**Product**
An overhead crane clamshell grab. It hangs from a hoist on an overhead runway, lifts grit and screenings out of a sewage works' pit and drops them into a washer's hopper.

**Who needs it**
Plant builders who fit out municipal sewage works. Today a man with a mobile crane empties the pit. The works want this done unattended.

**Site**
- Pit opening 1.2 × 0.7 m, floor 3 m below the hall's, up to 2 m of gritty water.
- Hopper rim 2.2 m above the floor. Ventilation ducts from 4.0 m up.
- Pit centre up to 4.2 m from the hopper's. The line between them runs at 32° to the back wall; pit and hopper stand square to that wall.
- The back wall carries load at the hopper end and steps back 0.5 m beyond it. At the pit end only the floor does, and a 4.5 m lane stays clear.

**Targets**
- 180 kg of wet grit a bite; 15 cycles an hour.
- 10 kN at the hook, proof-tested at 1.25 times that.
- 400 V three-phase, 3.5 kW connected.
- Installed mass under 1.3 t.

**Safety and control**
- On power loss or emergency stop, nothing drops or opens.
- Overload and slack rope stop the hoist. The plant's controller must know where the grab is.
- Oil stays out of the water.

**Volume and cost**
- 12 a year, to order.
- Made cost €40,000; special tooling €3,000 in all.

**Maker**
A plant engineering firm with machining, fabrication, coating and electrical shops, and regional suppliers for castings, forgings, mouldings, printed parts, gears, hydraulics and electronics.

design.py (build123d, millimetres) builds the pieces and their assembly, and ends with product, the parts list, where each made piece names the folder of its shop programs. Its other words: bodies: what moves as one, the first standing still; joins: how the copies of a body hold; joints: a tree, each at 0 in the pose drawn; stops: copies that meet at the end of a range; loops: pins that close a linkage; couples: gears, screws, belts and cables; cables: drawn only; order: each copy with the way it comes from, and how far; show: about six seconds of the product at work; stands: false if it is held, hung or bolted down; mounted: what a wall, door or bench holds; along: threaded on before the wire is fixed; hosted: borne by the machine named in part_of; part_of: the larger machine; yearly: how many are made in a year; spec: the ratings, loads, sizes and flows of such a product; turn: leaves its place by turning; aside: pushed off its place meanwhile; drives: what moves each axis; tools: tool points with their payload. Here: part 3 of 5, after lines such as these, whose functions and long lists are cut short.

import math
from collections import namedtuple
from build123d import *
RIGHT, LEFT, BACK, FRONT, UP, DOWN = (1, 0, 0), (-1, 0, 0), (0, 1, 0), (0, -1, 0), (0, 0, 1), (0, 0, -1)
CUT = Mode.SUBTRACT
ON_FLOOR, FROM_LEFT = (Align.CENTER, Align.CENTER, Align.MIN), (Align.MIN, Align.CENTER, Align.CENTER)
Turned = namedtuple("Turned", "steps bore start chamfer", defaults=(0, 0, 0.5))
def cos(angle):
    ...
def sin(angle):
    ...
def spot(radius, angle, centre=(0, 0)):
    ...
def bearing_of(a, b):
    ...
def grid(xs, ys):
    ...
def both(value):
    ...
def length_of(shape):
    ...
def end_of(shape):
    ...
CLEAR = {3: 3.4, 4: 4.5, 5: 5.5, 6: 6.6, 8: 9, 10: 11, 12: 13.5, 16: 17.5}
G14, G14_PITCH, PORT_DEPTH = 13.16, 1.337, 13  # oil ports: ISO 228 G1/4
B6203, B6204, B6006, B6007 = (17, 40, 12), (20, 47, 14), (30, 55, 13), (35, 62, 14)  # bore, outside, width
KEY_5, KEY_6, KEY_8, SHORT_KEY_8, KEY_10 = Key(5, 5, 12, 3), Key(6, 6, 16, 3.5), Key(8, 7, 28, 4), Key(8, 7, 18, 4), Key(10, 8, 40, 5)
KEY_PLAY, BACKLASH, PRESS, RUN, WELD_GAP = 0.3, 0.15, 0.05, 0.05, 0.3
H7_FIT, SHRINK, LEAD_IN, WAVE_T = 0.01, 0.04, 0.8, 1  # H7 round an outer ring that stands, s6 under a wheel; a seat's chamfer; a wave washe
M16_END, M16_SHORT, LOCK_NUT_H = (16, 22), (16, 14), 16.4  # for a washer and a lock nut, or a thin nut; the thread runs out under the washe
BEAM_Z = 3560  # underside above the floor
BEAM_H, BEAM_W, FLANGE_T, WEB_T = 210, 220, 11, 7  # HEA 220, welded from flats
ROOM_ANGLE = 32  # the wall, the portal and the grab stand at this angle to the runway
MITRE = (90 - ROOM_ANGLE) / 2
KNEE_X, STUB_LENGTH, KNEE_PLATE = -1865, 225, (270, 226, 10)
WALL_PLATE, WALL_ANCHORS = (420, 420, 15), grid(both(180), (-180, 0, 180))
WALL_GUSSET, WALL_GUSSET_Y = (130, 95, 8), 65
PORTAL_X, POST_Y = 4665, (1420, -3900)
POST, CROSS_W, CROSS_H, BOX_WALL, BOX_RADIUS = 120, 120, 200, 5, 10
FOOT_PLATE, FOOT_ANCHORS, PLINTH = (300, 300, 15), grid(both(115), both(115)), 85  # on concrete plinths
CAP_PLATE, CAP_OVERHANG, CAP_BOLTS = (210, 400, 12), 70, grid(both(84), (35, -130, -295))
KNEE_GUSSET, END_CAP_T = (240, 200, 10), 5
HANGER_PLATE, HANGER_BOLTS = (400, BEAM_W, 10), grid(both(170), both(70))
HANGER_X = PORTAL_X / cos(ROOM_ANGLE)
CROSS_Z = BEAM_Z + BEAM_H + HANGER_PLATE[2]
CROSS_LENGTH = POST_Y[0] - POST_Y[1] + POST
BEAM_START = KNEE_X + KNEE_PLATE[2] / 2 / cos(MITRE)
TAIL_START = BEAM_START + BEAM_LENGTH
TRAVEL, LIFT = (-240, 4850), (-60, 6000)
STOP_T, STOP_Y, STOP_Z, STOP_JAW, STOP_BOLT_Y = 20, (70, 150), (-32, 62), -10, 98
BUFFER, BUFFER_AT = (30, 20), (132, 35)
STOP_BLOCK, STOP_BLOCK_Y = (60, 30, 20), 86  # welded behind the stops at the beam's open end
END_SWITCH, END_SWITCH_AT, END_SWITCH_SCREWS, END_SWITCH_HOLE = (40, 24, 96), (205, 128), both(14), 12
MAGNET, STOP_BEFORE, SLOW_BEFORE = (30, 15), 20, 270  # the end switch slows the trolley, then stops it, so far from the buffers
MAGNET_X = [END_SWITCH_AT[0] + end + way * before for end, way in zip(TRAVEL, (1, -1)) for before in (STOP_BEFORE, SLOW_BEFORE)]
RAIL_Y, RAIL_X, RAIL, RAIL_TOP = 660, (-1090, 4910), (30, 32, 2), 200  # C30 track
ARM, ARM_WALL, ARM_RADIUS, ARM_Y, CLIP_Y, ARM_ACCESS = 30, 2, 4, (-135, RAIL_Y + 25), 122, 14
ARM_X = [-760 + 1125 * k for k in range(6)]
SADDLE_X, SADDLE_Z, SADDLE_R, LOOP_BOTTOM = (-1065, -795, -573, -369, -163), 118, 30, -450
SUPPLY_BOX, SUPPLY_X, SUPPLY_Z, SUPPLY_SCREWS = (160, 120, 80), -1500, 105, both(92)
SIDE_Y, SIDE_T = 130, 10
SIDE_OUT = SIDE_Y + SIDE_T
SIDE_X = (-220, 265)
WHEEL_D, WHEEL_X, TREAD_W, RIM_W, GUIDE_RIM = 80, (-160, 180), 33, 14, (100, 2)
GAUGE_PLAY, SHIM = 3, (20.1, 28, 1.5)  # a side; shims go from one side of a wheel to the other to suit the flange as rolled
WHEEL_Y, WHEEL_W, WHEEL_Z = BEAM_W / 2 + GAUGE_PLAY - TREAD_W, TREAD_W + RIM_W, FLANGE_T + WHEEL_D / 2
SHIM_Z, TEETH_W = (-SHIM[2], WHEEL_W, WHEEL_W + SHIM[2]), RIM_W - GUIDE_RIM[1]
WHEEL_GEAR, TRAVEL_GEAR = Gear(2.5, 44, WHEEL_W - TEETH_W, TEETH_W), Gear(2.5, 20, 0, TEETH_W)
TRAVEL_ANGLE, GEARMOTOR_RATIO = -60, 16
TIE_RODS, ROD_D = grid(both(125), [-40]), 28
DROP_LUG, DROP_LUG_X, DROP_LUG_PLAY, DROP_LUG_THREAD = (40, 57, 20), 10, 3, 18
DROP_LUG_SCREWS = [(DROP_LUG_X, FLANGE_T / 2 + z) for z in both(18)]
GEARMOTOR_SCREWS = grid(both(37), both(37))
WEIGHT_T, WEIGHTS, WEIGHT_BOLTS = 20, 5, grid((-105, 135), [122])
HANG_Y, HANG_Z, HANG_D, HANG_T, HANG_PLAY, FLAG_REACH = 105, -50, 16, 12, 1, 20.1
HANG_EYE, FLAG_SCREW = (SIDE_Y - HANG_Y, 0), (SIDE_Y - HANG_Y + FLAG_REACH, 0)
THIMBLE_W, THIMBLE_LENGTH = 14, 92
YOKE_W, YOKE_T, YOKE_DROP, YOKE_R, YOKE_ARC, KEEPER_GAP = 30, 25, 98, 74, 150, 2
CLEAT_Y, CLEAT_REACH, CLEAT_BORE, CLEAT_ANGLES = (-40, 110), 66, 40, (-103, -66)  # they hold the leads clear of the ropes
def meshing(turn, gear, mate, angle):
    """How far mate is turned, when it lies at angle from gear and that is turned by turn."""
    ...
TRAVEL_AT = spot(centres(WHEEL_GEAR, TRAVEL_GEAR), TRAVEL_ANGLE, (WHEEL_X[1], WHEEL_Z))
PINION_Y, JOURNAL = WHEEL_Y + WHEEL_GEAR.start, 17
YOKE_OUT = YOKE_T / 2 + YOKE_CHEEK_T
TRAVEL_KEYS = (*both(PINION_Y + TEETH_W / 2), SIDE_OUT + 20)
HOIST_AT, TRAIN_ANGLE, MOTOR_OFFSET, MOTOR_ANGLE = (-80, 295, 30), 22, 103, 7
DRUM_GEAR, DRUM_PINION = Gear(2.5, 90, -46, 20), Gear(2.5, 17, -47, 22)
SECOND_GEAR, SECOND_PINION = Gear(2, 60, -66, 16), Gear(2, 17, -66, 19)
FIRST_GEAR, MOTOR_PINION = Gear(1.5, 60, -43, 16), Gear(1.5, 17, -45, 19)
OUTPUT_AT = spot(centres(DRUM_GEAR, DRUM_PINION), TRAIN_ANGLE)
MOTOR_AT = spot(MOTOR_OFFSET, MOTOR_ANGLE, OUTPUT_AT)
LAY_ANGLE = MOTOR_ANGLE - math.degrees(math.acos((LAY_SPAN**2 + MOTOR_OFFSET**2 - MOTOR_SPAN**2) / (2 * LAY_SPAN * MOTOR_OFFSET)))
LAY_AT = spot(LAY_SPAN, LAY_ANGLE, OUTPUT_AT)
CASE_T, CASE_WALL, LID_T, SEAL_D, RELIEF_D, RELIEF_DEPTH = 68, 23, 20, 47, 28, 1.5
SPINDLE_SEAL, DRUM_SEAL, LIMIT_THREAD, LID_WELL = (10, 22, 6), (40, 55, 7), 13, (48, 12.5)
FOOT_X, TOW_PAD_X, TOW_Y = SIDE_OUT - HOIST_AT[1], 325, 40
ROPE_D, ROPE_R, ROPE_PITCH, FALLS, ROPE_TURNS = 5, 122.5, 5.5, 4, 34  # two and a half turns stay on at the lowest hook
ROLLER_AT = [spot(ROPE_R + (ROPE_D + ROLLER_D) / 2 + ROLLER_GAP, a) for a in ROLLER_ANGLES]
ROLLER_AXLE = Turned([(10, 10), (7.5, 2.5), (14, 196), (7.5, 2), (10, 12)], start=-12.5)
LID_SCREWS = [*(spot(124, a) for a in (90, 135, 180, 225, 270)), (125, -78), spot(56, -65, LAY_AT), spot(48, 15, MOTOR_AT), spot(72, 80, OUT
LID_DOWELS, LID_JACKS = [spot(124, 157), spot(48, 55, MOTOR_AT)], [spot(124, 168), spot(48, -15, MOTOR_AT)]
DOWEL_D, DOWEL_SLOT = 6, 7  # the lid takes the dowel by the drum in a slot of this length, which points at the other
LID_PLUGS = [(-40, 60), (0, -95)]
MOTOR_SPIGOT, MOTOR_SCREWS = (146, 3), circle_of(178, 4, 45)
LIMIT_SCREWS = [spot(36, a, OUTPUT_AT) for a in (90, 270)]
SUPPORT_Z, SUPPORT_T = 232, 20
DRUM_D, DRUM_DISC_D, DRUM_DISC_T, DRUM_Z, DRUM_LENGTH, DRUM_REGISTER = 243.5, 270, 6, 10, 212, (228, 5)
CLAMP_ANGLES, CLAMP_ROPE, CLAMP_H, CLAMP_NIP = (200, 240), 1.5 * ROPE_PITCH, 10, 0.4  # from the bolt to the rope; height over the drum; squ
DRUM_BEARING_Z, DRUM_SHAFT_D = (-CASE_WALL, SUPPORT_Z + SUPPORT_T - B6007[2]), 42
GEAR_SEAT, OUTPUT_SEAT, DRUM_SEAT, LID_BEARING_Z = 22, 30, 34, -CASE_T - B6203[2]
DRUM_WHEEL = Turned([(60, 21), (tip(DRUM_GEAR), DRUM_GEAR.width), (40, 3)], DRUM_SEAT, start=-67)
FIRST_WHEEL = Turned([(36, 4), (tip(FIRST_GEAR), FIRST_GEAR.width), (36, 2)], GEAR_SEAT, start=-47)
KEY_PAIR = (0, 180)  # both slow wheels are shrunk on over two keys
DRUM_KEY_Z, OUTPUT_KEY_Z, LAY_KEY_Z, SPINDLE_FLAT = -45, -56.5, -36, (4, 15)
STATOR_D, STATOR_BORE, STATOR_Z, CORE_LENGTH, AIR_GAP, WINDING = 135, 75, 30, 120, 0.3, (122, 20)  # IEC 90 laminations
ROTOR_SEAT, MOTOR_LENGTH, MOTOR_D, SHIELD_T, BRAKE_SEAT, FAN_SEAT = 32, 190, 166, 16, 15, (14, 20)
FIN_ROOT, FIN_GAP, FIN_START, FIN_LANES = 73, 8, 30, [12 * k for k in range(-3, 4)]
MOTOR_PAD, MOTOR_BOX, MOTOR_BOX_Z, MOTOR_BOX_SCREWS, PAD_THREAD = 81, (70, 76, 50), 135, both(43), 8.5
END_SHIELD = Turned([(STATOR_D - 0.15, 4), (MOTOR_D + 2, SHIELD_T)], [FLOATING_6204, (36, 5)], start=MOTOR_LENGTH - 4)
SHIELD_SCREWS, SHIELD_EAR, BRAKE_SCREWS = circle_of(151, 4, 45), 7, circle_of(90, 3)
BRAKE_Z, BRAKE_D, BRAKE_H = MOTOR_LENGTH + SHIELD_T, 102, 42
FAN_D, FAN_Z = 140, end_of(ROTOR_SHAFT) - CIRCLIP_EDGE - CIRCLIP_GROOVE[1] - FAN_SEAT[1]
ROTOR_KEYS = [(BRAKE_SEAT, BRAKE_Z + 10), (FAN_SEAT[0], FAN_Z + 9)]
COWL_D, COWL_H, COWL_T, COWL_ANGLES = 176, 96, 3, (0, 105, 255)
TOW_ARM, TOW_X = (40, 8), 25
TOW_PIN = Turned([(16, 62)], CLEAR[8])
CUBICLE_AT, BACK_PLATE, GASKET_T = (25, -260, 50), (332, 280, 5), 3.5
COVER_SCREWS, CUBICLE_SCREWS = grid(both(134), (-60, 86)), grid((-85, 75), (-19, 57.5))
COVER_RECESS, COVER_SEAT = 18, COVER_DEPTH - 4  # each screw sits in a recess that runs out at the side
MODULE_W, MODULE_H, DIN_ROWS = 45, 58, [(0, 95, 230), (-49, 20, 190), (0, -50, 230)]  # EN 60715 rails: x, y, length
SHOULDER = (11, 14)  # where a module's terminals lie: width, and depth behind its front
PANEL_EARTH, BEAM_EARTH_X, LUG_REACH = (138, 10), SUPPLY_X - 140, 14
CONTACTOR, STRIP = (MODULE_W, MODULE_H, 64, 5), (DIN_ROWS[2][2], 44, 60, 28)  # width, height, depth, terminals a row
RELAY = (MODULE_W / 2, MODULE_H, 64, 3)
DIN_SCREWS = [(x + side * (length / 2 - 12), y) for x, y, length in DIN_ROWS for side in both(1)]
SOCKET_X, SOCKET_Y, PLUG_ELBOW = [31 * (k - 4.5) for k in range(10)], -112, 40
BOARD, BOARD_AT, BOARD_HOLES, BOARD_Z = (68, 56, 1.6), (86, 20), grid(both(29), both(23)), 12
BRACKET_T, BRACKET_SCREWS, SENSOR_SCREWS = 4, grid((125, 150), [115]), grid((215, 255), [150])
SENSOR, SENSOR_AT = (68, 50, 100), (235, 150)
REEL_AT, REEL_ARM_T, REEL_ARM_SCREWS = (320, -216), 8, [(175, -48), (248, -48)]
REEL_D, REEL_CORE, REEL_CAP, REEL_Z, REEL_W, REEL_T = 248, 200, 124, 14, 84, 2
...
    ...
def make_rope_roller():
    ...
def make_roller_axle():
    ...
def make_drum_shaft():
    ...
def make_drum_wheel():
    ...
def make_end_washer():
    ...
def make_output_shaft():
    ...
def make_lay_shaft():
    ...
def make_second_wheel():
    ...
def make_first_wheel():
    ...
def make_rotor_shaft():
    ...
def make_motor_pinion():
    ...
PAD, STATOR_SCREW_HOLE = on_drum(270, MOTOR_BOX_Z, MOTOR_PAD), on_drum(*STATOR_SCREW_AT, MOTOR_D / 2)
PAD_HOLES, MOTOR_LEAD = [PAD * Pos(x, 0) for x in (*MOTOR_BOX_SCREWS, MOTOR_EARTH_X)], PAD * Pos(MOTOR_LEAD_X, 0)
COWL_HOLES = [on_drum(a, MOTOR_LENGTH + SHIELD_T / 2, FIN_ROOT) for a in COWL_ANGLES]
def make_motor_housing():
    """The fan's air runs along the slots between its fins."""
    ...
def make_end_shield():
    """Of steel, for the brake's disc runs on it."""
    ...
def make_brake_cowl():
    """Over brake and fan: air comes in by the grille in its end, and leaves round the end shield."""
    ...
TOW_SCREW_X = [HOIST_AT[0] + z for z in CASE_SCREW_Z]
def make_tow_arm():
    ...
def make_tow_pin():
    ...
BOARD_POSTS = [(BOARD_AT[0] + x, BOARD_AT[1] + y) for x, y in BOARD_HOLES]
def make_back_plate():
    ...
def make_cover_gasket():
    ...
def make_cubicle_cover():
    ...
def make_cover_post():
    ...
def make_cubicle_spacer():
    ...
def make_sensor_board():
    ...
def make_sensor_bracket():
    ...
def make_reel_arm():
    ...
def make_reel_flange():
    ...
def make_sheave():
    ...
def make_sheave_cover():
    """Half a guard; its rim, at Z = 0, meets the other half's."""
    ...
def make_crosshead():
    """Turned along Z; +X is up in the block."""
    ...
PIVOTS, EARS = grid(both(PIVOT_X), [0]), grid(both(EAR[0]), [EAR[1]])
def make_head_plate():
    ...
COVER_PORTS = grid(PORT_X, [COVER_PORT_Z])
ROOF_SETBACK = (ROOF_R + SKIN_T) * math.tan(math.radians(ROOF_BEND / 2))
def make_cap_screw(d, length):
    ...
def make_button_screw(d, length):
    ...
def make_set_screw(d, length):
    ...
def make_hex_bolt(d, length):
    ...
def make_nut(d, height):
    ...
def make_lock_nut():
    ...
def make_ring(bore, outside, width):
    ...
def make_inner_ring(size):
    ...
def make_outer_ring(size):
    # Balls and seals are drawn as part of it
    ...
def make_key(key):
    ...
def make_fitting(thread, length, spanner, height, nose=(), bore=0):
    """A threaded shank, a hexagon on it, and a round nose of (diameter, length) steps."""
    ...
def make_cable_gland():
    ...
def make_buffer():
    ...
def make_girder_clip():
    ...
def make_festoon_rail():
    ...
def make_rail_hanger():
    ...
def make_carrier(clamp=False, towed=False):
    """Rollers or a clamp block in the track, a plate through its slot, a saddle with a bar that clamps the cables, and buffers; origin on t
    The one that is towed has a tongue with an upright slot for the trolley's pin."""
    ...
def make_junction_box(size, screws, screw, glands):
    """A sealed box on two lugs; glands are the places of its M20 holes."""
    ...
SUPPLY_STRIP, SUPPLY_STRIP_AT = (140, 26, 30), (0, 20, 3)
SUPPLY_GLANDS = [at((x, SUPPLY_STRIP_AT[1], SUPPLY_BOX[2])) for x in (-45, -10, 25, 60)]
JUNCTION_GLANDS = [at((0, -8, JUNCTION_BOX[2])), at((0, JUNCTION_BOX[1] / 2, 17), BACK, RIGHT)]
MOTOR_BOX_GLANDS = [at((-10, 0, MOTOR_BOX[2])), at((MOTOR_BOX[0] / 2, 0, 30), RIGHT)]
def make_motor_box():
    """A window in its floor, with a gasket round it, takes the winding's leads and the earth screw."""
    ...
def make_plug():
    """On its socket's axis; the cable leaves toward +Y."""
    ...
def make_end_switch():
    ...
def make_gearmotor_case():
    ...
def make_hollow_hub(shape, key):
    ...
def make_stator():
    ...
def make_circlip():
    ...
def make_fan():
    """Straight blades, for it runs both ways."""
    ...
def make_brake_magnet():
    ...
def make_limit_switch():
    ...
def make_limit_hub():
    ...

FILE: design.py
def make_rope_clamp():
    """A bridge clear of the drum: its heel stands in an empty groove, so half the bolt's force goes through its toe into the rope. X runs along the drum."""
    heel = ROPE_D / 2 - 0.1
    with BuildPart() as piece:
        with BuildSketch(Plane.XZ):
            with Locations((0, 2)):
                Rectangle(2 * CLAMP_ROPE + ROPE_D, CLAMP_H - 2, align=(Align.CENTER, Align.MIN))
            with Locations((CLAMP_ROPE, ROPE_R - (DRUM_D + ROPE_D) / 2 + 4)):
                SlotOverall(8, 2 * heel, 90)
            with Locations((-CLAMP_ROPE, ROPE_R - DRUM_D / 2 - CLAMP_NIP)):
                Circle(ROPE_D / 2, mode=CUT)
        revolve(axis=Axis((0, 0, -DRUM_D / 2), RIGHT))
        Box(30, 30, 2 * CLAMP_H - 2, mode=Mode.INTERSECT)
        extrude(piece.faces().sort_by(Axis.Z)[-1], 1)
        Hole(CLEAR[8] / 2)
    return piece.part


def make_load_pin():
    """It lies free in both lugs; a screw through its flag keeps it in, and square to the load."""
    with BuildPart() as piece:
        shank = THIMBLE_W + 2 * (HANG_PLAY + HANG_T) + 2
        revolve(half_section(Turned([(HANG_D - RUN, shank), (24, 22)], start=-shank)), Axis.Z)
        extrude(drilled(belt([(0, 0, 13), (FLAG_REACH, 0, 8)]), [(CLEAR[6], [(FLAG_REACH, 0)])]), 4)
    return piece.part


def make_cable_cleat():
    """A clip round a tie rod, with an eye for the leads."""
    with BuildPart() as piece:
        extrude(drilled(belt([(0, 0, ROD_D / 2 + 3), (CLEAT_REACH, 0, CLEAT_BORE / 2 + 3)]), [(ROD_D, [(0, 0)]), (CLEAT_BORE, [(CLEAT_REACH, 0)])]), 6, both=True)
    return piece.part


def make_thimble():
    with BuildPart() as piece:
        extrude(drilled(belt([(0, 0, 20), (0, -55, 8)]), [(HANG_D + 0.2, [(0, 0)])]), THIMBLE_W / 2, both=True)
        with Locations((0, 17 - THIMBLE_LENGTH, 0)):
            Cylinder(6, 34, rotation=(90, 0, 0))
    return piece.part


def make_din_rail(length):
    with BuildPart() as piece:
        with BuildSketch(Plane.YZ):
            half = [(13.5, 0), (13.5, 6.5), (17.5, 6.5), (17.5, 7.5), (12.5, 7.5), (12.5, 1)]
            Polygon(*half, *[(-y, z) for y, z in half[::-1]], align=None)
        extrude(amount=length / 2, both=True)
        with Locations(*grid(both(length / 2 - 12), [0])):
            Hole(CLEAR[4] / 2)
    return piece.part


def make_din_module(width, height, depth, screws):
    """A housing that clips over an EN 60715 rail, with a row of terminals along each shoulder."""
    with BuildPart() as piece:
        with BuildSketch(Plane.YZ):
            half = [(17.5, 7.5), (17.5, 6.5), (16.9, 6.5), (17.9, 3), (height / 2, 3), (height / 2, depth - SHOULDER[1]), (height / 2 - SHOULDER[0], depth - SHOULDER[1]), (height / 2 - SHOULDER[0], depth)]
            Polygon(*half, *[(-y, z) for y, z in half[::-1]], align=None)
        extrude(amount=width / 2 - 0.2, both=True)
        with Locations((0, 0, depth - SHOULDER[1])), GridLocations(width / screws, height - SHOULDER[0], screws, 2):
            add(bored(5, 3), mode=CUT)
    return piece.part


def make_earth_lug():
    with BuildPart() as piece:
        extrude(drilled(belt([(0, 0, 5), (LUG_REACH, 0, 3)]), [(5.3, [(0, 0)])]), 1)
        with Locations((LUG_REACH, 0)):
            Cylinder(2.8, 10, align=ON_FLOOR)
    return piece.part


def make_board_post():
    with BuildPart() as piece:
        extrude(hexagon(5.5), BOARD_Z)
        add(bored(3, BACK_PLATE[2]))
        with Locations((0, 0, BOARD_Z)):
            add(bored(3, 7), mode=CUT)
    return piece.part


def make_position_sensor():
    with BuildPart() as piece:
        extrude(oblong(SENSOR, 6), SENSOR[2] - 30)
        Cylinder(20, SENSOR[2], align=ON_FLOOR)
        with Locations(*[under(x - SENSOR_AT[0], 0, 0) for x, _ in SENSOR_SCREWS]):
            add(bored(5, 12), mode=CUT)
    return piece.part


def make_reel_spindle():
    with BuildPart() as piece:
        revolve(half_section(Turned([(70, 10), (30, 80)], 14)), Axis.Z)
        with Locations(*SPINDLE_SCREWS):
            Hole(3)
    return piece.part


def make_reel_hub():
    """The core holds the spring, the cap the slip rings."""
    with BuildPart() as piece:
        revolve(half_section(Turned([(REEL_CORE, REEL_W), (REEL_CAP, 38)], [(30.2, 76.2), (0, REEL_W - 38.2)], REEL_Z, 0)), Axis.Z)
        fillet(piece.edges().group_by(Axis.Z)[-1], 12)
        with Locations((0, 0, REEL_Z + REEL_W + 38)):
            Box(46, 60, 6, rotation=(0, 0, -20))
            with Locations(*REEL_CAP_SCREWS):
                add(make_button_screw(4, 6))
        with Locations(at(CAP_GLAND, RIGHT)):
            add(bored(16, 8), mode=CUT)
            Cylinder(12, 30, align=ON_FLOOR, mode=CUT)
        with Locations(*[place for p in REEL_SCREWS for place in (under(*p, REEL_Z), Pos(*p, REEL_Z + REEL_W))]):
            add(bored(5, 12), mode=CUT)
    return piece.part


HOOK_CENTRE = HOOK_SEAT + HOOK_MOUTH

def make_hook():
    """In the YZ plane, its back toward -Y."""
    neck = [(0, -50, 270, 15), (-4, -66, 240, 14.5), (-17, -82, 228, 14.5), (-30, -99, 245, 14.5)]
    bow = [(*spot(HOOK_MOUTH + r, a, (0, HOOK_CENTRE)), a + 90, r) for a, r in ((180, 15), (210, 15), (240, 14.5), (270, HOOK_BAR), (300, 12.5), (330, 10), (358, 7.5))]
    point = [(29, -111, 90, 5.5)]
    with BuildPart() as piece:
        for y, z, heading, radius in neck + bow + point:
            with BuildSketch(Plane((0, y, z), x_dir=RIGHT, z_dir=(0, *spot(1, heading)))):
                Circle(radius)
        loft()
        with BuildSketch(Plane.XZ):
            Polygon((0, -54), (17, -54), (25, -36), (25, CROSSHEAD_FLATS[0] - 1), (10, CROSSHEAD_FLATS[0] - 1), (10, 22), (0, 22), align=None)
        revolve(axis=Axis.Z)
        with BuildSketch(Plane.YZ):
            add(drilled(belt([(0, -62, 8), (*LATCH_AT, 5.5)]), [(4.2, [LATCH_AT])]))
        extrude(amount=LATCH_LUG / 2, both=True)
        with Locations((0, LATCH_FACE, LATCH_TIP - 2)):
            Box(20, 10, 20, align=(Align.CENTER, Align.MAX, Align.MIN), mode=CUT)
    return piece.part


def make_hook_latch():
    """Riveted astride the hook's lug; its spring holds its tip against the inside of the point, so that it opens inward only."""
    y, z = LATCH_AT
    half = LATCH_LUG / 2 + 0.3 + LATCH_T
    with BuildPart() as piece:
        with BuildSketch(Plane.YZ):
            add(disc(9, LATCH_AT))
            Polygon((y, z + 4), (y, z - 4), (LATCH_FACE - 4, z - 16), (LATCH_FACE - 4, LATCH_TIP), (LATCH_FACE, LATCH_TIP), (LATCH_FACE, z + 4), align=None)
        extrude(amount=half, both=True)
        with Locations((0, LATCH_FACE - LATCH_T, z)):
            Box(2 * (half - LATCH_T), 30, 120, align=(Align.CENTER, Align.MAX, Align.CENTER), mode=CUT)
        with Locations(at((0, y, z), RIGHT)):
            Cylinder(2, 2 * half + 2)
    return piece.part


def make_pump_motor():
    with BuildPart() as piece:
        revolve(half_section(Turned([(130, 14), (156, 150), (140, 14), (94.95, 3)], [(0, 141), (24.4, 40)], -178, 1)), Axis.Z)
        with Locations(*BELL_SCREWS):
            add(bored(8, 22), mode=CUT)
    return piece.part


def make_keyed_shaft(d, start, length, key, key_z):
    with BuildPart() as piece:
        revolve(half_section(Turned([(d, length)], start=start)), Axis.Z)
        extrude(keyseat(d, key, key_z), key.height)
    return piece.part


def jaw_sectors(first, inner):
    with BuildSketch() as jaw:
        Polygon((0, 0), spot(40, -15), spot(40, 15), align=None)
        Circle(27.2, mode=Mode.INTERSECT)
        Circle(inner, mode=CUT)
    with BuildSketch() as sketch:
        for angle in first:
            with PolarLocations(0, 3, angle):
                add(jaw.sketch)
    return sketch.sketch


def make_coupling_hub(bore, key, length, first):
    with BuildPart() as piece:
        revolve(half_section(Turned([(55, length)], bore - 0.03, -length, 0)), Axis.Z)
        extrude(keyway(bore, key, -length), length, mode=CUT)
        extrude(jaw_sectors([first], 18), 12, dir=UP)
    return piece.part


def make_spider():
    with BuildPart() as piece:
        extrude(drilled(disc(54), [(26, [(0, 0)])]), 13)
        extrude(jaw_sectors([0, 60], 17.5), 13, dir=UP, mode=CUT)
    return piece.part


def make_pump():
    with BuildPart() as piece:
        extrude(drilled(belt([(*PUMP_SCREWS[0], 8), (0, 14, 27), (*PUMP_SCREWS[1], 8), (0, -14, 27)]), [(CLEAR[6], PUMP_SCREWS)]), 12)
        extrude(belt([(0, 14, 25), (0, -14, 25)]), PUMP_LENGTH)
        for side in both(1):
            extrude(Pos(0, 0, 50) * belt([(side * 16, 22, 9), (side * PORT_X[2], COVER_PORT_Z, 9)]), PUMP_LENGTH - 50)
        with Locations(*[(*p, PUMP_LENGTH) for p in COVER_PORTS[::2]]):
            add(bored(TRANSFER_D, TRANSFER_SOCKET + 1), mode=CUT)
        add(bored(31.95, 6))
        with Locations((0, 0, 20)):
            add(bored(12.3, 26), mode=CUT)
    return piece.part


def make_banjo():
    """Its eye along Z; the socket for a pipe points to +X."""
    with BuildPart() as piece:
        Cylinder(BANJO_R, BANJO_W, align=ON_FLOOR)
        with Locations(at((0, 0, BANJO_W / 2), RIGHT, BACK)):
            Cylinder(7, 20, align=ON_FLOOR)
        extrude(at((19, 0, BANJO_W / 2), RIGHT, BACK) * hexagon(17), BANJO_NOSE - 19)
        with Locations(at((BANJO_NOSE, 0, BANJO_W / 2), RIGHT)):
            add(bored(PIPE_D, BANJO_NOSE - BANJO_SOCKET), mode=CUT)
            add(bored(7, BANJO_NOSE), mode=CUT)
        Hole(G14 / 2 + 0.2)
    return piece.part


def make_banjo_bolt():
    with BuildPart() as piece:
        add(make_fitting(G14, BANJO_W + 11, 19, 8))
        with Locations((0, 0, -4)):
            add(bored(7, BANJO_W + 7), mode=CUT)
        with Locations((0, 0, -BANJO_W / 2)):
            Cylinder(2.5, 20, rotation=(0, 90, 0), mode=CUT)
    return piece.part


EXTENSION = TUBE_Y - COVER_Y - end_of(TANK_COVER)


def make_port_extension():
    with BuildPart() as piece:
        add(make_fitting(G14, 11, 19, EXTENSION, bore=7))
        with Locations((0, 0, EXTENSION)):
            add(bored(G14, PORT_DEPTH), mode=CUT)
    return piece.part


def make_hose_end():
    """A swivel nut and a crimped ferrule, in its adaptor's frame."""
    nose = ADAPTOR_H + ADAPTOR_NOSE[1]
    with BuildPart() as piece:
        extrude(hexagon(17, ADAPTOR_H + 2), 13)
        revolve(half_section(Turned([(HOSE_NECK, HOSE_END - nose - FERRULE[1]), FERRULE], start=nose, chamfer=0)), Axis.Z)
        Cylinder(ADAPTOR_NOSE[0] / 2, nose, align=ON_FLOOR, mode=CUT)
        Hole(HOSE_BORE / 2)
    return piece.part


def make_banjo_hose_end():
    """Its eye along Z; the crimped ferrule points to +X."""
    with BuildPart() as piece:
        Cylinder(BANJO_R, BANJO_W, align=ON_FLOOR)
        with Locations(at((HOSE_END, 0, BANJO_W / 2), LEFT, BACK)):
            Cylinder(HOSE_NECK / 2, HOSE_END, align=ON_FLOOR)
            Cylinder(FERRULE[0] / 2, FERRULE[1], align=ON_FLOOR)
            Cylinder(HOSE_BORE / 2, HOSE_END, align=ON_FLOOR, mode=CUT)
        Hole(G14 / 2 + 0.2)
    return piece.part


def make_cartridge(stem, height, nose):
    with BuildPart() as piece:
        add(make_fitting(16, 10, 19, height, nose))
        revolve(half_section(Turned(stem, start=-10 - sum(length for _, length in stem), chamfer=0.3)), Axis.Z)
    return piece.part


def make_eye_bolt():
    with BuildPart() as piece:
        revolve(half_section(Turned([(8, 7.5), (18, 6)], start=-7.5)), Axis.Z)
        with Locations(facing(0, 0, 18)):
            Torus(12, 3.5)
    return piece.part


PIPE_LENGTH = VALVE_Z - TUBE_Z - COVER_PORT_Z - 2 * BANJO_SOCKET


def make_oil_pipe():
    return make_ring(PIPE_D - 2 * PIPE_WALL, PIPE_D, PIPE_LENGTH)


# ================================================================ where things stand
RUNWAY = Pos(0, 0, BEAM_Z)
ROOM = Rot(0, 0, ROOM_ANGLE)
KNEE = RUNWAY * Pos(KNEE_X, 0, BEAM_H / 2)
STUB = KNEE * Rot(0, 0, 90 + ROOM_ANGLE) * Pos(BEAM_START - KNEE_X, 0, 0) * Rot(180, 0, 0)
WALL = STUB * at((STUB_LENGTH + WALL_PLATE[2], 0, 0), LEFT, BACK)
POSTS = [ROOM * Pos(PORTAL_X, y, 0) * Rot(0, 0, turn) for y, turn in zip(POST_Y, (0, 180))]
CAP_Z = CROSS_Z - 2 * CAP_PLATE[2]
CROSS = ROOM * facing(PORTAL_X, POST_Y[0] + POST / 2, CROSS_Z + CROSS_H / 2)
STOP_X = (SIDE_X[0] + TRAVEL[0] - BUFFER[1] - STOP_T / 2, SIDE_X[1] + TRAVEL[1] + BUFFER[1] + STOP_T / 2)
STOPS = [(RUNWAY * at((x - side * STOP_T / 2, 0, 0), (side, 0, 0), (0, side, 0)), side * way) for x, way in zip(STOP_X, (1, -1)) for side in both(1)]
SUPPLY = RUNWAY * at((SUPPLY_X, WEB_T / 2, SUPPLY_Z), BACK, LEFT)


def across(point, y, side):
    """On the trolley at point (x, z), y from the middle of the beam, Z outward on that side."""
    return RUNWAY * at((point[0], side * y, point[1]), (0, side, 0), RIGHT)


WHEELS = [(across((x, WHEEL_Z), WHEEL_Y, side), side) for x in WHEEL_X for side in both(1)]
PINION_TURN = meshing(TRAVEL_ANGLE, WHEEL_GEAR, TRAVEL_GEAR, TRAVEL_ANGLE)
TRAVEL_AXIS = across(TRAVEL_AT, 0, 1) * Rot(0, 0, -PINION_TURN)
GEARMOTOR = RUNWAY * at((TRAVEL_AT[0], SIDE_OUT, TRAVEL_AT[1]), BACK, LEFT)
END_SWITCH_SEAT = across(END_SWITCH_AT, -SIDE_Y, -1)
CLEATS = [RUNWAY * facing(x, y, z, angle) for (x, z), angle in zip(TIE_RODS, CLEAT_ANGLES) for y in CLEAT_Y]


def lean(y, z, radius=0):
    """How far from plumb a fall runs from the block's sheave to a pin, or a drum of that radius, on the trolley."""
    out, up = abs(y - BLOCK_Y), BEAM_Z + z - BLOCK_Z
    return math.degrees(math.atan2(out, up) - math.asin((SHEAVE_PITCH_D / 2 + radius) / math.hypot(out, up)))


DRUM_LEAN, YOKE_LEAN, ANCHOR_LEAN = lean(*HOIST_AT[1:], ROPE_R), lean(-HANG_Y, HANG_Z), lean(HANG_Y, HANG_Z)
YOKE = RUNWAY * facing(0, -HANG_Y, HANG_Z) * Rot(YOKE_LEAN, 0, 0)
ANCHOR = RUNWAY * facing(SHEAVE_X, HANG_Y, HANG_Z) * Rot(-ANCHOR_LEAN, 90, 0)
HANGER_LUGS = [RUNWAY * at((x + way * (width / 2 + HANG_PLAY), side * SIDE_Y, HANG_Z), (way, 0, 0), (0, -side, 0)) for x, width, side in ((0, YOKE_W, -1), (SHEAVE_X, THIMBLE_W, 1)) for way in both(1)]
SWING_HEAD, SWING_NUT, LOAD_PIN = (lug * Pos(*HANG_EYE, HANG_T) for lug in HANGER_LUGS[:3])
TOP_SHEAVE = YOKE * under(*YOKE_CENTRE, 0)
NUT_SEATS = [across(p, SIDE_OUT, side) for side in both(1) for p in (*grid(WHEEL_X, [WHEEL_Z]), *TIE_RODS)] + [TOP_SHEAVE * Pos(0, 0, YOKE_OUT)]
HOIST = RUNWAY * at(HOIST_AT, RIGHT, BACK)
OUTPUT_TURN = meshing(TRAIN_ANGLE, DRUM_GEAR, DRUM_PINION, TRAIN_ANGLE)
LAY_TURN = meshing(OUTPUT_TURN, SECOND_GEAR, SECOND_PINION, LAY_ANGLE)
ROTOR_TURN = meshing(LAY_TURN, FIRST_GEAR, MOTOR_PINION, bearing_of(LAY_AT, MOTOR_AT))
DRUM, MOTOR = HOIST * Rot(0, 0, TRAIN_ANGLE), HOIST * Pos(*MOTOR_AT)
OUTPUT, LAY, ROTOR = HOIST * Pos(*OUTPUT_AT) * Rot(0, 0, OUTPUT_TURN), HOIST * Pos(*LAY_AT) * Rot(0, 0, LAY_TURN), MOTOR * Rot(0, 0, ROTOR_TURN)
LID_FACE = -CASE_T - LID_T
STATOR_SCREW, MOTOR_TERMINALS = MOTOR * STATOR_SCREW_HOLE * Pos(0, 0, 0.5), MOTOR * PAD
COWL_SEATS = [MOTOR * hole * Pos(0, 0, COWL_D / 2 + 0.5 - FIN_ROOT) for hole in COWL_HOLES]
ROLLERS = [HOIST * Pos(*p) for p in ROLLER_AT]
LIMIT = HOIST * under(*OUTPUT_AT, LID_FACE)
TOW = RUNWAY * at((0, HOIST_AT[1] + TOW_PAD_X + TOW_ARM[1], HOIST_AT[2] + TOW_Y), FRONT, RIGHT)
CUBICLE = RUNWAY * facing(*CUBICLE_AT)
SOCKETS = [CUBICLE * under(x, SOCKET_Y, -BACK_PLATE[2]) for x in SOCKET_X]
BRACKET_Z = -BACK_PLATE[2] - BRACKET_T
REEL_ARM = RUNWAY * facing(0, -SIDE_OUT, 0)
REEL = REEL_ARM * Pos(*REEL_AT, REEL_ARM_T)
BLOCK = Pos(0, BLOCK_Y, BLOCK_Z)
SHEAVES = [BLOCK * at((side * SHEAVE_X, 0, 0), (side, 0, 0), UP) for side in both(1)]
CROSSHEAD_AT = SHEAVES[1] * Pos(0, 0, -SHEAVE_X)
HOOK, GRAB = BLOCK * ROOM, Pos(0, BLOCK_Y, PIVOT_Z) * ROOM
PACK = GRAB * facing(0, 0, TUBE_Z)
COVERS = [PACK * Pos(0, 0, COVER_Y), PACK * Rot(0, 180, 0) * Pos(0, 0, COVER_Y)]
BELL_FACE = PACK * Pos(0, 0, BELL_Y)
PUMP_MOTOR = BELL_FACE * Pos(0, 0, -BELL_LENGTH)
TRANSFERS = [BELL_FACE * Pos(*p, PUMP_LENGTH) for p in COVER_PORTS[::2]]
COUPLING_Z = 40
VALVES = GRAB * Pos(0, VALVE_Y, VALVE_Z)
JUNCTION = GRAB * Pos(*JUNCTION_AT, CANOPY_Z + CANOPY[2])
SHELLS = [GRAB * Rot(0, 0, turn) * Pos(PIVOT_X, 0, 0) for turn in (0, 180)]
CYLINDERS = [shell * at((CYLINDER_TOP[0], 0, CYLINDER_TOP[1]), (cos(CYLINDER_ANGLE), 0, sin(CYLINDER_ANGLE)), (sin(CYLINDER_ANGLE), 0, -cos(CYLINDER_ANGLE))) for shell in SHELLS]
EAR_EYES = [cylinder * at((0, 0, 0), BACK, UP) for cylinder in CYLINDERS]
ROD_EYES = [cylinder * at((0, 0, CYLINDER_LENGTH), BACK, DOWN) for cylinder in CYLINDERS]
BOSSES = [cylinder * at((PORT_FLAT, 0, z), RIGHT, DOWN) for cylinder in CYLINDERS for z in BARREL_PORTS]
BOSS_TOP = Pos(0, 0, end_of(PORT_BOSS))
BANJOS = [GRAB * facing(x, -TUBE_Y, z, turn) for z, turn in ((VALVE_Z, -90), (TUBE_Z + COVER_PORT_Z, 90)) for x in PORT_X]
HOSE_BANJOS = [boss * BOSS_TOP for boss in BOSSES[1::2]]
HOSE_ENDS = [VALVES * at((x, VALVE_BLOCK[1] / 2, z), BACK, RIGHT) for x, z in HOSE_PORTS] + [boss * BOSS_TOP for boss in BOSSES[::2]]
BARS = [GRAB * facing(BAR_ENDS[0][0], y, BAR_ENDS[0][1], bearing_of(*BAR_ENDS)) for y in (BAR_PLAY + BAR_T - ARM_IN, ARM_IN - BAR_PLAY)]
BAR_PINS = [GRAB * at((x, side * ARM_IN, z), (0, side, 0), RIGHT) for x, z in BAR_ENDS for side in both(1)]  # the left shell's first
ROD_PINS = [GRAB * at((side * (PIVOT_X + LUG[0]), 0, LUG[1]), BACK, RIGHT) for side in (1, -1)]
PIVOT_PINS, EAR_PINS = [GRAB * facing(x, 0, z, 90) for x, z in PIVOTS[::-1]], [GRAB * facing(x, 0, z, -90) for x, z in EARS[::-1]]
SMALL_NUT_SEATS = [pin * Pos(0, 0, ARM_OUT) for pin in ROD_PINS] + [pin * Pos(0, 0, SHELL_ARM_T) for pin in BAR_PINS] + [sheave * Pos(0, 0, length_of(SHEAVE_COVER)) for sheave in SHEAVES]
GLANDS = [box * place for box, places in ((MOTOR_TERMINALS, MOTOR_BOX_GLANDS), (SUPPLY, SUPPLY_GLANDS), (JUNCTION, JUNCTION_GLANDS)) for place in places]
FEED_THROUGH, *TANK_PLUGS, SIGHT_GLASS = (COVERS[1] * Pos(*p, end_of(TANK_COVER)) for p in FAR_PORTS)
WHEEL_BEARINGS = [wheel * Pos(0, 0, z) for wheel, _ in WHEELS for z in (0, WHEEL_W - B6204[2])]
BEARINGS_6204 = [*WHEEL_BEARINGS, *[place * Pos(0, 0, -B6204[2] / 2) for place in (TOP_SHEAVE, *SHEAVES)], MOTOR * Pos(0, 0, END_SHIELD.start)]
BEARINGS_6203 = [shaft * Pos(0, 0, z) for shaft in (OUTPUT, LAY) for z in (-CASE_WALL, LID_BEARING_Z)]
BEARINGS_6007, BEARING_6006 = [HOIST * Pos(0, 0, z) for z in DRUM_BEARING_Z], MOTOR * Pos(0, 0, -MOTOR_SPIGOT[1] - B6006[2])


def key_at(shaft, diameter, key, z):
    return shaft * Pos(diameter / 2 - key.seat, 0, z)


def placed(piece, places):
    return [place * piece for place in places]


def corner_web_at(shell, side):
    along, inward = Vector(cos(WEB_ANGLE), 0, sin(WEB_ANGLE)), Vector(-sin(WEB_ANGLE), 0, cos(WEB_ANGLE))
    return shell * at(Vector(ROOF_TOE[0], side * CHEEK_Y, ROOF_TOE[1]) + inward * SKIN_T * (side > 0), inward * -side, along)


ROOF_BEND_AT = spot(ROOF_W - ROOF_SETBACK, ROOF_ANGLE, ROOF_EDGE)
ROOF = at((ROOF_BEND_AT[0], 0, ROOF_BEND_AT[1]), (sin(ROOF_ANGLE), 0, -cos(ROOF_ANGLE)), (cos(ROOF_ANGLE), 0, sin(ROOF_ANGLE)))
ROW_1, ROW_2, ROW_3 = (CUBICLE * Pos(x, y) for x, y, _ in DIN_ROWS)
CONTACTORS = [*[ROW_1 * Pos(k * MODULE_W, 0) for k in range(-2, 3)], *[ROW_2 * Pos(k * MODULE_W, 0) for k in range(-1, 2)]]  # K1 to K8
SPEED_CONTACTORS = (3, 8)
PHASE_MONITOR, RECTIFIER = (ROW_2 * Pos(x, 0) for x in both(1.5 * MODULE_W + RELAY[0] / 2))
EARTHS = [CUBICLE * Pos(*PANEL_EARTH) * Rot(0, 0, -90), RUNWAY * at((BEAM_EARTH_X, WEB_T / 2, BEAM_H / 2), BACK, LEFT), MOTOR * PAD_HOLES[2]]

if __name__ == "__main__":
    assembly = Compound(children=[
        *placed(make_beam_flange(), [RUNWAY * Pos(BEAM_START, 0, z) for z in (FLANGE_T / 2, BEAM_H - FLANGE_T / 2)]),  # Beam flange
        RUNWAY * Pos(TAIL_START, 0, FLANGE_T / 2) * make_lower_tail(),  # Lower tail-1
        RUNWAY * Pos(TAIL_START, 0, BEAM_H - FLANGE_T / 2) * make_upper_tail(),  # Upper tail-1
        RUNWAY * Pos(TAIL_START, 0, BEAM_H / 2) * make_tail_web(),  # Tail web-1
        RUNWAY * Pos(BEAM_START, 0, BEAM_H / 2) * make_beam_web(),  # Beam web-1
        KNEE * Rot(0, 0, 90 - MITRE) * facing(0, KNEE_PLATE[2] / 2, 0) * make_knee_plate(),  # Knee plate-1
        *placed(make_stub_flange(), [STUB * Pos(0, 0, z) for z in both((BEAM_H - FLANGE_T) / 2)]),  # Stub flange
        STUB * make_stub_web(),  # Stub web-1
        WALL * make_wall_plate(),  # Wall plate-1
        *placed(make_wall_gusset(), [STUB * at((STUB_LENGTH, y - WALL_GUSSET[2] / 2, BEAM_H / 2), BACK, LEFT) for y in both(WALL_GUSSET_Y)]),  # Wall gusset
        *placed(make_hex_bolt(16, 100), [WALL * Pos(*p, WALL_PLATE[2]) for p in WALL_ANCHORS]),  # Wall anchor
        *placed(make_post(), [post * Pos(0, 0, PLINTH + FOOT_PLATE[2]) for post in POSTS]),  # Post
        *placed(make_foot_plate(), [post * Pos(0, 0, PLINTH) for post in POSTS]),  # Foot plate
        *placed(make_hex_bolt(16, 100), [post * Pos(*p, PLINTH + FOOT_PLATE[2]) for post in POSTS for p in FOOT_ANCHORS]),  # Floor anchor
        *placed(make_cap_plate(), [post * Pos(0, 0, z) for z in (CAP_Z, CAP_Z + CAP_PLATE[2]) for post in POSTS]),  # Cap plate
        *placed(make_knee_gusset(), [post * at((-KNEE_GUSSET[2] / 2, -POST / 2, CAP_Z), RIGHT, FRONT) for post in POSTS]),  # Knee gusset
        CROSS * make_cross_beam(),  # Cross beam-1
        *placed(make_end_cap(), [CROSS * Pos(0, 0, z) for z in (-END_CAP_T, CROSS_LENGTH)]),  # End cap
        RUNWAY * Pos(HANGER_X, 0, BEAM_H) * make_hanger_plate(),  # Hanger plate-1
        *placed(make_hex_bolt(12, 40), [post * Pos(*p, CROSS_Z) for post in POSTS for p in CAP_BOLTS] + [Pos(HANGER_X + x, y, CROSS_Z) for x, y in HANGER_BOLTS]),  # Frame bolt
        *placed(make_nut(12, 10.8), [post * under(*p, CAP_Z) for post in POSTS for p in CAP_BOLTS] + [RUNWAY * under(HANGER_X + x, y, BEAM_H - FLANGE_T) for x, y in HANGER_BOLTS]),  # Frame nut
        *placed(make_end_stop(), [stop for stop, _ in STOPS]),  # End stop
        *placed(make_hex_bolt(12, 40), [stop * at((STOP_BOLT_Y, -40, STOP_T / 2), FRONT) for stop, _ in STOPS]),  # Stop bolt
        *placed(make_nut(12, 6), [stop * STOP_BOLT_HOLE for stop, _ in STOPS]),  # Stop lock nut
        *placed(make_buffer(), [stop * at((*BUFFER_AT, STOP_T * (way > 0)), (0, 0, way)) for stop, way in STOPS]),  # Buffer
        *placed(make_stop_block(), [RUNWAY * Pos(STOP_X[1] + (STOP_T + STOP_BLOCK[0]) / 2, y, FLANGE_T) for y in both(STOP_BLOCK_Y)]),  # Stop block
        *placed(solid_of(Turned([(6, 6), MAGNET], start=-6)), [across((x, END_SWITCH_AT[1]), WEB_T / 2, 1) for x in MAGNET_X]),  # Switch magnet
        *placed(make_rail_arm(), [RUNWAY * at((x, 0, BEAM_H + ARM / 2), BACK, UP) for x in ARM_X]),  # Rail arm
        *placed(make_girder_clip(), [RUNWAY * Pos(x, 0, BEAM_H) * Rot(0, 0, turn) * Pos(0, CLIP_Y) for x in ARM_X for turn in (0, 180)]),  # Girder clip
        *placed(make_cap_screw(8, 25), [RUNWAY * Pos(*p, BEAM_H + ARM_WALL) for p in grid(ARM_X, both(CLIP_Y))]),  # Clip bolt
        RUNWAY * Pos(RAIL_X[0], RAIL_Y, RAIL_TOP) * make_festoon_rail(),  # Festoon rail-1
        *placed(make_rail_hanger(), [RUNWAY * Pos(x, RAIL_Y, RAIL_TOP) for x in ARM_X]),  # Rail hanger
        *placed(make_cap_screw(8, 10), [RUNWAY * Pos(x, RAIL_Y, BEAM_H + ARM_WALL) for x in ARM_X]),  # Hanger bolt
        RUNWAY * Pos(SADDLE_X[0], RAIL_Y, SADDLE_Z) * make_carrier(clamp=True),  # Festoon clamp-1
        *placed(make_carrier(), [RUNWAY * Pos(x, RAIL_Y, SADDLE_Z) for x in SADDLE_X[1:]]),  # Festoon carrier
        SUPPLY * make_junction_box(SUPPLY_BOX, grid(SUPPLY_SCREWS, [0]), 6, SUPPLY_GLANDS),  # Supply box-1
        SUPPLY * Pos(SUPPLY_STRIP_AT) * plate_of(oblong(SUPPLY_STRIP, 2), SUPPLY_STRIP[2]),  # Supply terminal strip-1
        *placed(make_cap_screw(6, 10), [SUPPLY * Pos(x, 0, 3) for x in SUPPLY_SCREWS]),  # Supply screw
        # trolley
        RUNWAY * facing(0, -SIDE_Y, 0) * make_front_plate(),  # Front plate-1
        RUNWAY * facing(0, SIDE_OUT, 0) * make_rear_plate(),  # Rear plate-1
        *placed(make_hanger_lug(), HANGER_LUGS),  # Hanger lug
        *placed(make_counterweight(), [RUNWAY * facing(0, -SIDE_OUT - k * WEIGHT_T, 0) for k in range(WEIGHTS)]),  # Counterweight
        *placed(make_hex_bolt(12, 130), [across(p, SIDE_OUT + WEIGHTS * WEIGHT_T, -1) for p in WEIGHT_BOLTS]),  # Weight bolt
        *placed(make_nut(12, 12), [*[across(p, -SIDE_Y, 1) for p in WEIGHT_BOLTS], SWING_NUT * Pos(0, 0, 3)]),  # Lock nut
        *placed(make_drop_lug(), [RUNWAY * at((DROP_LUG_X - side * DROP_LUG[2] / 2, side * SIDE_Y, FLANGE_T / 2), (side, 0, 0), (0, side, 0)) for side in both(1)]),  # Drop lug
        *placed(make_cap_screw(8, 25), [across(p, SIDE_OUT, side) for side in both(1) for p in DROP_LUG_SCREWS]),  # Lug screw
        *placed(make_idler_wheel(), [wheel for wheel, _ in WHEELS[:2]]),  # Idler wheel
        *placed(make_driven_wheel(), [wheel * Rot(0, 0, -side * TRAVEL_ANGLE) for wheel, side in WHEELS[2:]]),  # Driven wheel
        *placed(make_wheel_axle(), [wheel for wheel, _ in WHEELS]),  # Wheel axle
        *placed(make_wheel_spacer(), [wheel * Pos(0, 0, B6204[2]) for wheel, _ in WHEELS]),  # Wheel spacer
        *placed(make_ring(*SHIM), [wheel * Pos(0, 0, z) for wheel, _ in WHEELS for z in SHIM_Z]),  # Gauge shim
        *placed(make_inner_ring(B6204), BEARINGS_6204),  # Inner ring 6204
        *placed(make_outer_ring(B6204), BEARINGS_6204),  # Outer ring 6204
        *placed(make_tie_rod(), [across(p, 0, 1) for p in TIE_RODS]),  # Tie rod
        *placed(make_cable_cleat(), CLEATS),  # Cable cleat
        YOKE * Pos(0, 0, -YOKE_T / 2) * make_sheave_yoke(),  # Sheave yoke-1
        *placed(make_yoke_cheek(), [YOKE * Pos(0, 0, z) for z in (YOKE_T / 2, -YOKE_OUT)]),  # Yoke cheek
        TOP_SHEAVE * make_sheave_axle(),  # Sheave axle-1
        *placed(make_axle_collar(), [TOP_SHEAVE * Pos(0, 0, z) for z in (-YOKE_T / 2, B6204[2] / 2)]),  # Axle collar
        SWING_HEAD * under(0, 0, 0) * make_swing_pin(),  # Swing pin-1
        SWING_NUT * Pos(0, 0, 0.5) * make_ring(13, 24, 2.5),  # Swing washer-1
        *placed(make_ring(17, 30, 3), NUT_SEATS + SMALL_NUT_SEATS),  # Washer
        *placed(make_nut(16, LOCK_NUT_H), [seat * Pos(0, 0, 3) for seat in NUT_SEATS]),  # Trolley nut
        TRAVEL_AXIS * make_travel_shaft(),  # Travel shaft-1
        *placed(make_travel_pinion(), [TRAVEL_AXIS * Pos(0, 0, z - TEETH_W / 2) for z in TRAVEL_KEYS[:2]]),  # Travel pinion
        *placed(make_key(KEY_5), [*[key_at(TRAVEL_AXIS, JOURNAL, KEY_5, z) for z in TRAVEL_KEYS], *[key_at(ROTOR, d, KEY_5, z) for d, z in ROTOR_KEYS]]),  # Small key
        *placed(make_travel_bush(), [across(TRAVEL_AT, SIDE_Y, side) for side in both(1)]),  # Travel bush
        GEARMOTOR * make_gearmotor_case(),  # Travel motor-1
        TRAVEL_AXIS * Pos(0, 0, SIDE_OUT) * make_hollow_hub(Turned([(28, 38)], JOURNAL, 1.8), KEY_5),  # Travel motor output-1
        *placed(make_cap_screw(6, 20), [GEARMOTOR * Pos(*p, 10) for p in GEARMOTOR_SCREWS]),  # Travel motor screw
        END_SWITCH_SEAT * make_end_switch(),  # End switch-1
        *placed(make_cap_screw(5, 20), [across(p, SIDE_OUT, 1) for p in END_SWITCH_HOLES]),  # End switch screw
        LOAD_PIN * make_load_pin(),  # Load pin-1
        *placed(make_cap_screw(6, 12), [LOAD_PIN * Pos(FLAG_REACH, 0, 4), SWING_HEAD * Pos(FLAG_REACH, 0)]),  # Flag screw
        ANCHOR * make_thimble(),  # Rope thimble-1
        # hoist
        HOIST * make_gear_case(),  # Gear case-1
        HOIST * Pos(0, 0, -CASE_T) * make_gear_lid(),  # Gear lid-1
        *placed(make_cap_screw(6, 30), [HOIST * under(*p, LID_FACE) for p in LID_SCREWS]),  # Lid screw
        *placed(solid_of(Turned([(DOWEL_D, 20)])), [HOIST * Pos(*p, -CASE_T - 10) for p in LID_DOWELS]),  # Lid dowel

        *placed(make_fitting(12, 10, 17, 6), [HOIST * under(*p, LID_FACE) for p in LID_PLUGS]),  # Gear oil plug
        HOIST * Pos(0, 0, SUPPORT_Z) * make_drum_support(),  # Drum support-1
        *placed(make_cap_screw(10, 30), [across(p, -SIDE_Y, -1) for p in FOOT_AT]),  # Foot screw
        BEARING_6006 * make_inner_ring(B6006),  # Inner ring 6006-1
        BEARING_6006 * make_outer_ring(B6006),  # Outer ring 6006-1
        *placed(make_inner_ring(B6007), BEARINGS_6007),  # Inner ring 6007
        *placed(make_outer_ring(B6007), BEARINGS_6007),  # Outer ring 6007
        *placed(make_inner_ring(B6203), BEARINGS_6203),  # Inner ring 6203
        *placed(make_outer_ring(B6203), BEARINGS_6203),  # Outer ring 6203
        *placed(make_ring(33, 39, WAVE_T), [shaft * Pos(0, 0, LID_BEARING_Z - WAVE_T) for shaft in (OUTPUT, LAY)]),  # Gear wave washer
        MOTOR * Pos(0, 0, END_SHIELD.start + B6204[2]) * make_ring(39, 46, WAVE_T),  # Motor wave washer-1
        HOIST * Pos(0, 0, -DRUM_SEAL[2] - 1) * make_ring(*DRUM_SEAL),  # Drum seal-1
        MOTOR * Pos(0, 0, -CASE_WALL) * make_ring(30, SEAL_D, 6),  # Motor seal-1
        HOIST * Pos(*OUTPUT_AT, LID_FACE) * make_ring(*SPINDLE_SEAL),  # Spindle seal-1
        DRUM * make_drum_tube(),  # Drum tube-1
        *placed(make_drum_disc(), [DRUM * Pos(0, 0, DRUM_Z), DRUM * under(0, 0, DRUM_Z + DRUM_LENGTH)]),  # Drum disc
        DRUM * make_drum_shaft(),  # Drum shaft-1
        *placed(make_rope_clamp(), [DRUM * place for place in CLAMP_SEATS]),  # Rope clamp
        *placed(make_hex_bolt(8, 20), [DRUM * place * Pos(0, 0, CLAMP_H) for place in CLAMP_SEATS]),  # Rope clamp bolt
        *placed(make_rope_roller(), ROLLERS),  # Rope roller
        *placed(make_roller_axle(), ROLLERS),  # Roller axle
        *placed(make_ring(10.5, 20, 2), [roller * Pos(0, 0, ROLLER_AXLE.steps[2][1]) for roller in ROLLERS]),  # Roller washer
        *placed(make_nut(10, 8.4), [roller * Pos(0, 0, ROLLER_AXLE.steps[2][1] + 2) for roller in ROLLERS]),  # Roller nut
        DRUM * make_drum_wheel(),  # Drum wheel-1
        *placed(make_key(KEY_10), [key_at(DRUM * Rot(0, 0, a), DRUM_SEAT, KEY_10, DRUM_KEY_Z) for a in KEY_PAIR]),  # Drum key
        *placed(make_end_washer(), [DRUM * under(0, 0, DRUM_WHEEL.start), DRUM * Pos(0, 0, SUPPORT_Z + SUPPORT_T)]),  # End washer
        *placed(make_hex_bolt(10, 25), [DRUM * under(0, 0, DRUM_WHEEL.start - 5), DRUM * Pos(0, 0, SUPPORT_Z + SUPPORT_T + 5)]),  # End bolt
        OUTPUT * make_output_shaft(),  # Output shaft-1
        OUTPUT * make_second_wheel(),  # Second wheel-1
        LAY * make_lay_shaft(),  # Lay shaft-1
        LAY * make_first_wheel(),  # First wheel-1
        *placed(make_key(SHORT_KEY_8), [key_at(OUTPUT * Rot(0, 0, a), OUTPUT_SEAT, SHORT_KEY_8, OUTPUT_KEY_Z) for a in KEY_PAIR]),  # Output key
        key_at(LAY, GEAR_SEAT, KEY_6, LAY_KEY_Z) * make_key(KEY_6),  # Gear key-1
        *placed(make_ring(17.1, 24, 2), [OUTPUT * Pos(0, 0, -CASE_T), LAY * Pos(0, 0, end_of(FIRST_WHEEL))]),  # Gear collar
        MOTOR * make_motor_housing(),  # Motor housing-1
        *placed(make_cap_screw(6, 25), [MOTOR * Pos(*p, 12) for p in MOTOR_SCREWS]),  # Motor screw
        MOTOR * make_stator(),  # Hoist stator-1
        ROTOR * Pos(0, 0, STATOR_Z) * make_ring(ROTOR_SEAT, STATOR_BORE - 2 * AIR_GAP, CORE_LENGTH),  # Hoist rotor-1
        ROTOR * make_rotor_shaft(),  # Rotor shaft-1
        ROTOR * make_motor_pinion(),  # Motor pinion-1
        MOTOR * make_end_shield(),  # End shield-1
        MOTOR * Pos(0, 0, BRAKE_Z) * make_brake_magnet(),  # Brake magnet-1
        ROTOR * Pos(0, 0, BRAKE_Z) * make_hollow_hub(Turned([(76, 7.6), (28, 12)], BRAKE_SEAT, 0.2), KEY_5),  # Brake disc-1
        *placed(make_cap_screw(5, 50), [MOTOR * Pos(*p, BRAKE_Z + BRAKE_H) for p in BRAKE_SCREWS]),  # Brake screw
        ROTOR * Pos(0, 0, FAN_Z) * make_fan(),  # Motor fan-1
        ROTOR * Pos(0, 0, FAN_Z + FAN_SEAT[1]) * make_circlip(),  # Circlip-1
        MOTOR * Pos(0, 0, MOTOR_LENGTH) * make_brake_cowl(),  # Brake cowl-1
        *placed(make_cap_screw(5, 25), [MOTOR * Pos(*p, BRAKE_Z) for p in SHIELD_SCREWS]),  # Shield screw
        *placed(make_ring(4.3, 9, 0.8), COWL_SEATS),  # Cowl washer
        *placed(make_button_screw(4, 25), [place * Pos(0, 0, 0.8) for place in COWL_SEATS]),  # Cowl screw
        STATOR_SCREW * make_set_screw(6, 16),  # Stator screw-1
        MOTOR_TERMINALS * make_motor_box(),  # Motor terminal box-1
        *placed(make_cap_screw(5, 10), [MOTOR_TERMINALS * Pos(x, 0, 3) for x in MOTOR_BOX_SCREWS]),  # Motor box screw
        LIMIT * make_limit_switch(),  # Limit switch-1
        OUTPUT * under(0, 0, LID_FACE - 0.5) * make_limit_hub(),  # Limit switch hub-1
        *placed(make_cap_screw(5, 16), [HOIST * under(*p, LID_FACE - 5) for p in LIMIT_SCREWS]),  # Limit screw
        TOW * make_tow_arm(),  # Tow arm-1
        *placed(make_hex_bolt(8, 20), [TOW * under(x, 0, 0) for x in TOW_SCREW_X]),  # Tow bolt
        TOW * under(TOW_X, 0, 0) * make_tow_pin(),  # Tow pin-1
        TOW * under(TOW_X, 0, -length_of(TOW_PIN)) * make_cap_screw(8, 70),  # Tow screw-1
        RUNWAY * Pos(TOW_X, RAIL_Y, SADDLE_Z) * make_carrier(towed=True),  # Tow carrier-1
        # cubicle and reel
        *placed(make_cubicle_spacer(), [across(p, SIDE_OUT, -1) for p in SPACER_AT]),  # Cubicle spacer
        *placed(make_cap_screw(8, 20), [across(p, -SIDE_Y, 1) for p in SPACER_AT] + [CUBICLE * Pos(*p) for p in CUBICLE_SCREWS]),  # Spacer screw
        CUBICLE * Pos(0, 0, -BACK_PLATE[2]) * make_back_plate(),  # Back plate-1
        *placed(make_cover_post(), [CUBICLE * Pos(*p) for p in COVER_SCREWS]),  # Cover post
        *placed(make_button_screw(6, 16), [CUBICLE * under(*p, -BACK_PLATE[2]) for p in COVER_SCREWS] + [CUBICLE * Pos(*p, COVER_SEAT + 1.6) for p in COVER_SCREWS]),  # Cover screw
        *placed(make_ring(6.4, 12, 1.6), [CUBICLE * Pos(*p, COVER_SEAT) for p in COVER_SCREWS]),  # Cover washer
        CUBICLE * make_cover_gasket(),  # Cover gasket-1
        CUBICLE * make_cubicle_cover(),  # Cubicle cover-1
        *placed(make_din_rail(DIN_ROWS[0][2]), [ROW_1, ROW_3]),  # Long DIN rail
        ROW_2 * make_din_rail(DIN_ROWS[1][2]),  # Short DIN rail-1
        *placed(make_button_screw(4, 6), [CUBICLE * Pos(*p, 1) for p in DIN_SCREWS]),  # DIN rail screw
        *placed(make_din_module(*CONTACTOR), [place for n, place in enumerate(CONTACTORS, 1) if n not in SPEED_CONTACTORS]),  # Contactor
        *placed(make_din_module(*CONTACTOR), [CONTACTORS[n - 1] for n in SPEED_CONTACTORS]),  # Speed contactor
        PHASE_MONITOR * make_din_module(*RELAY),  # Phase monitor-1
        RECTIFIER * make_din_module(*RELAY),  # Brake rectifier-1
        *placed(make_earth_lug(), EARTHS),  # Earth lug
        *placed(make_cap_screw(5, 6), [earth * Pos(0, 0, 1) for earth in EARTHS]),  # Earth screw
        ROW_3 * make_din_module(*STRIP),  # Terminal strip-1
        *placed(make_board_post(), [CUBICLE * Pos(*p) for p in BOARD_POSTS]),  # Board post
        CUBICLE * Pos(*BOARD_AT, BOARD_Z) * make_sensor_board(),  # Sensor board-1
        *placed(make_cap_screw(3, 6), [CUBICLE * Pos(*p, BOARD_Z + BOARD[2]) for p in BOARD_POSTS]),  # Board screw
        *placed(make_cable_gland(), GLANDS),  # Cable gland
        *placed(make_fitting(20, 8, 24, 5, [(23, 13)]), SOCKETS),  # Socket
        *placed(make_plug(), SOCKETS),  # Plug
        CUBICLE * Pos(0, 0, BRACKET_Z) * make_sensor_bracket(),  # Sensor bracket-1
        CUBICLE * under(*SENSOR_AT, BRACKET_Z) * make_position_sensor(),  # Position sensor-1
        *placed(make_cap_screw(5, 10), [CUBICLE * under(*p, BRACKET_Z) for p in BRACKET_SCREWS] + [CUBICLE * Pos(*p, -BACK_PLATE[2]) for p in SENSOR_SCREWS]),  # Sensor screw
        REEL_ARM * make_reel_arm(),  # Reel arm-1
        *placed(make_hex_bolt(8, 16), [REEL_ARM * Pos(*p, REEL_ARM_T) for p in REEL_ARM_SCREWS]),  # Reel arm bolt
        REEL * make_reel_spindle(),  # Reel spindle-1
        *placed(make_cap_screw(6, 16), [REEL * under(*p, -REEL_ARM_T) for p in SPINDLE_SCREWS]),  # Spindle screw
        REEL * make_reel_hub(),  # Reel hub-1
        *placed(make_reel_flange(), [REEL * Pos(0, 0, z) for z in (REEL_Z - REEL_T, REEL_Z + REEL_W)]),  # Reel flange
        REEL * Pos(*LEAD_EYE, REEL_Z + REEL_W) * solid_of(REEL_GROMMET),  # Reel grommet-1
        REEL * at(CAP_GLAND, RIGHT) * make_fitting(16, 8, 19, 5, [(16, 4), (19, 12), (15, 3)], 8),  # Reel gland-1
        *placed(make_button_screw(5, 10), [REEL * under(*p, REEL_Z - REEL_T) for p in REEL_SCREWS] + [REEL * Pos(*p, REEL_Z + REEL_W + REEL_T) for p in REEL_SCREWS]),  # Reel screw
        # hook block
        CROSSHEAD_AT * make_crosshead(),  # Crosshead-1
        CROSSHEAD_AT * at((*SWIVEL_SCREW, 0), BACK) * make_set_screw(6, 16),  # Swivel screw-1
        *placed(make_sheave(), [TOP_SHEAVE, *SHEAVES]),  # Sheave
        *placed(make_sheave_cover(), [sheave * Rot(turn, 0, 0) for sheave in SHEAVES for turn in (180, 0)]),  # Sheave cover
        *placed(make_nut(16, 8), [seat * Pos(0, 0, 3) for seat in SMALL_NUT_SEATS]),  # Thin nut
        HOOK * Pos(0, 0, THRUST_Z) * make_ring(THRUST[0] + 1, THRUST[1], THRUST[2] / 2),  # Thrust housing washer-1
        HOOK * Pos(0, 0, THRUST_Z + THRUST[2] / 2) * make_ring(THRUST[0], THRUST[1] - 0.4, THRUST[2] / 2),  # Thrust shaft washer-1
        HOOK * Pos(0, 0, THRUST_Z + THRUST[2]) * make_lock_nut(),  # Hook nut-1
        HOOK * make_hook(),  # Hook-1
        HOOK * make_hook_latch(),  # Hook latch-1
        # head
        *placed(make_head_plate(), [GRAB * facing(0, y, 0) for y in (-HEAD_Y, HEAD_OUT)]),  # Head plate
        *placed(solid_of(HEAD_GROMMET), [GRAB * at((LEAD_HOLE[0], side * HEAD_Y, LEAD_HOLE[1]), (0, side, 0)) for side in both(1)]),  # Head grommet
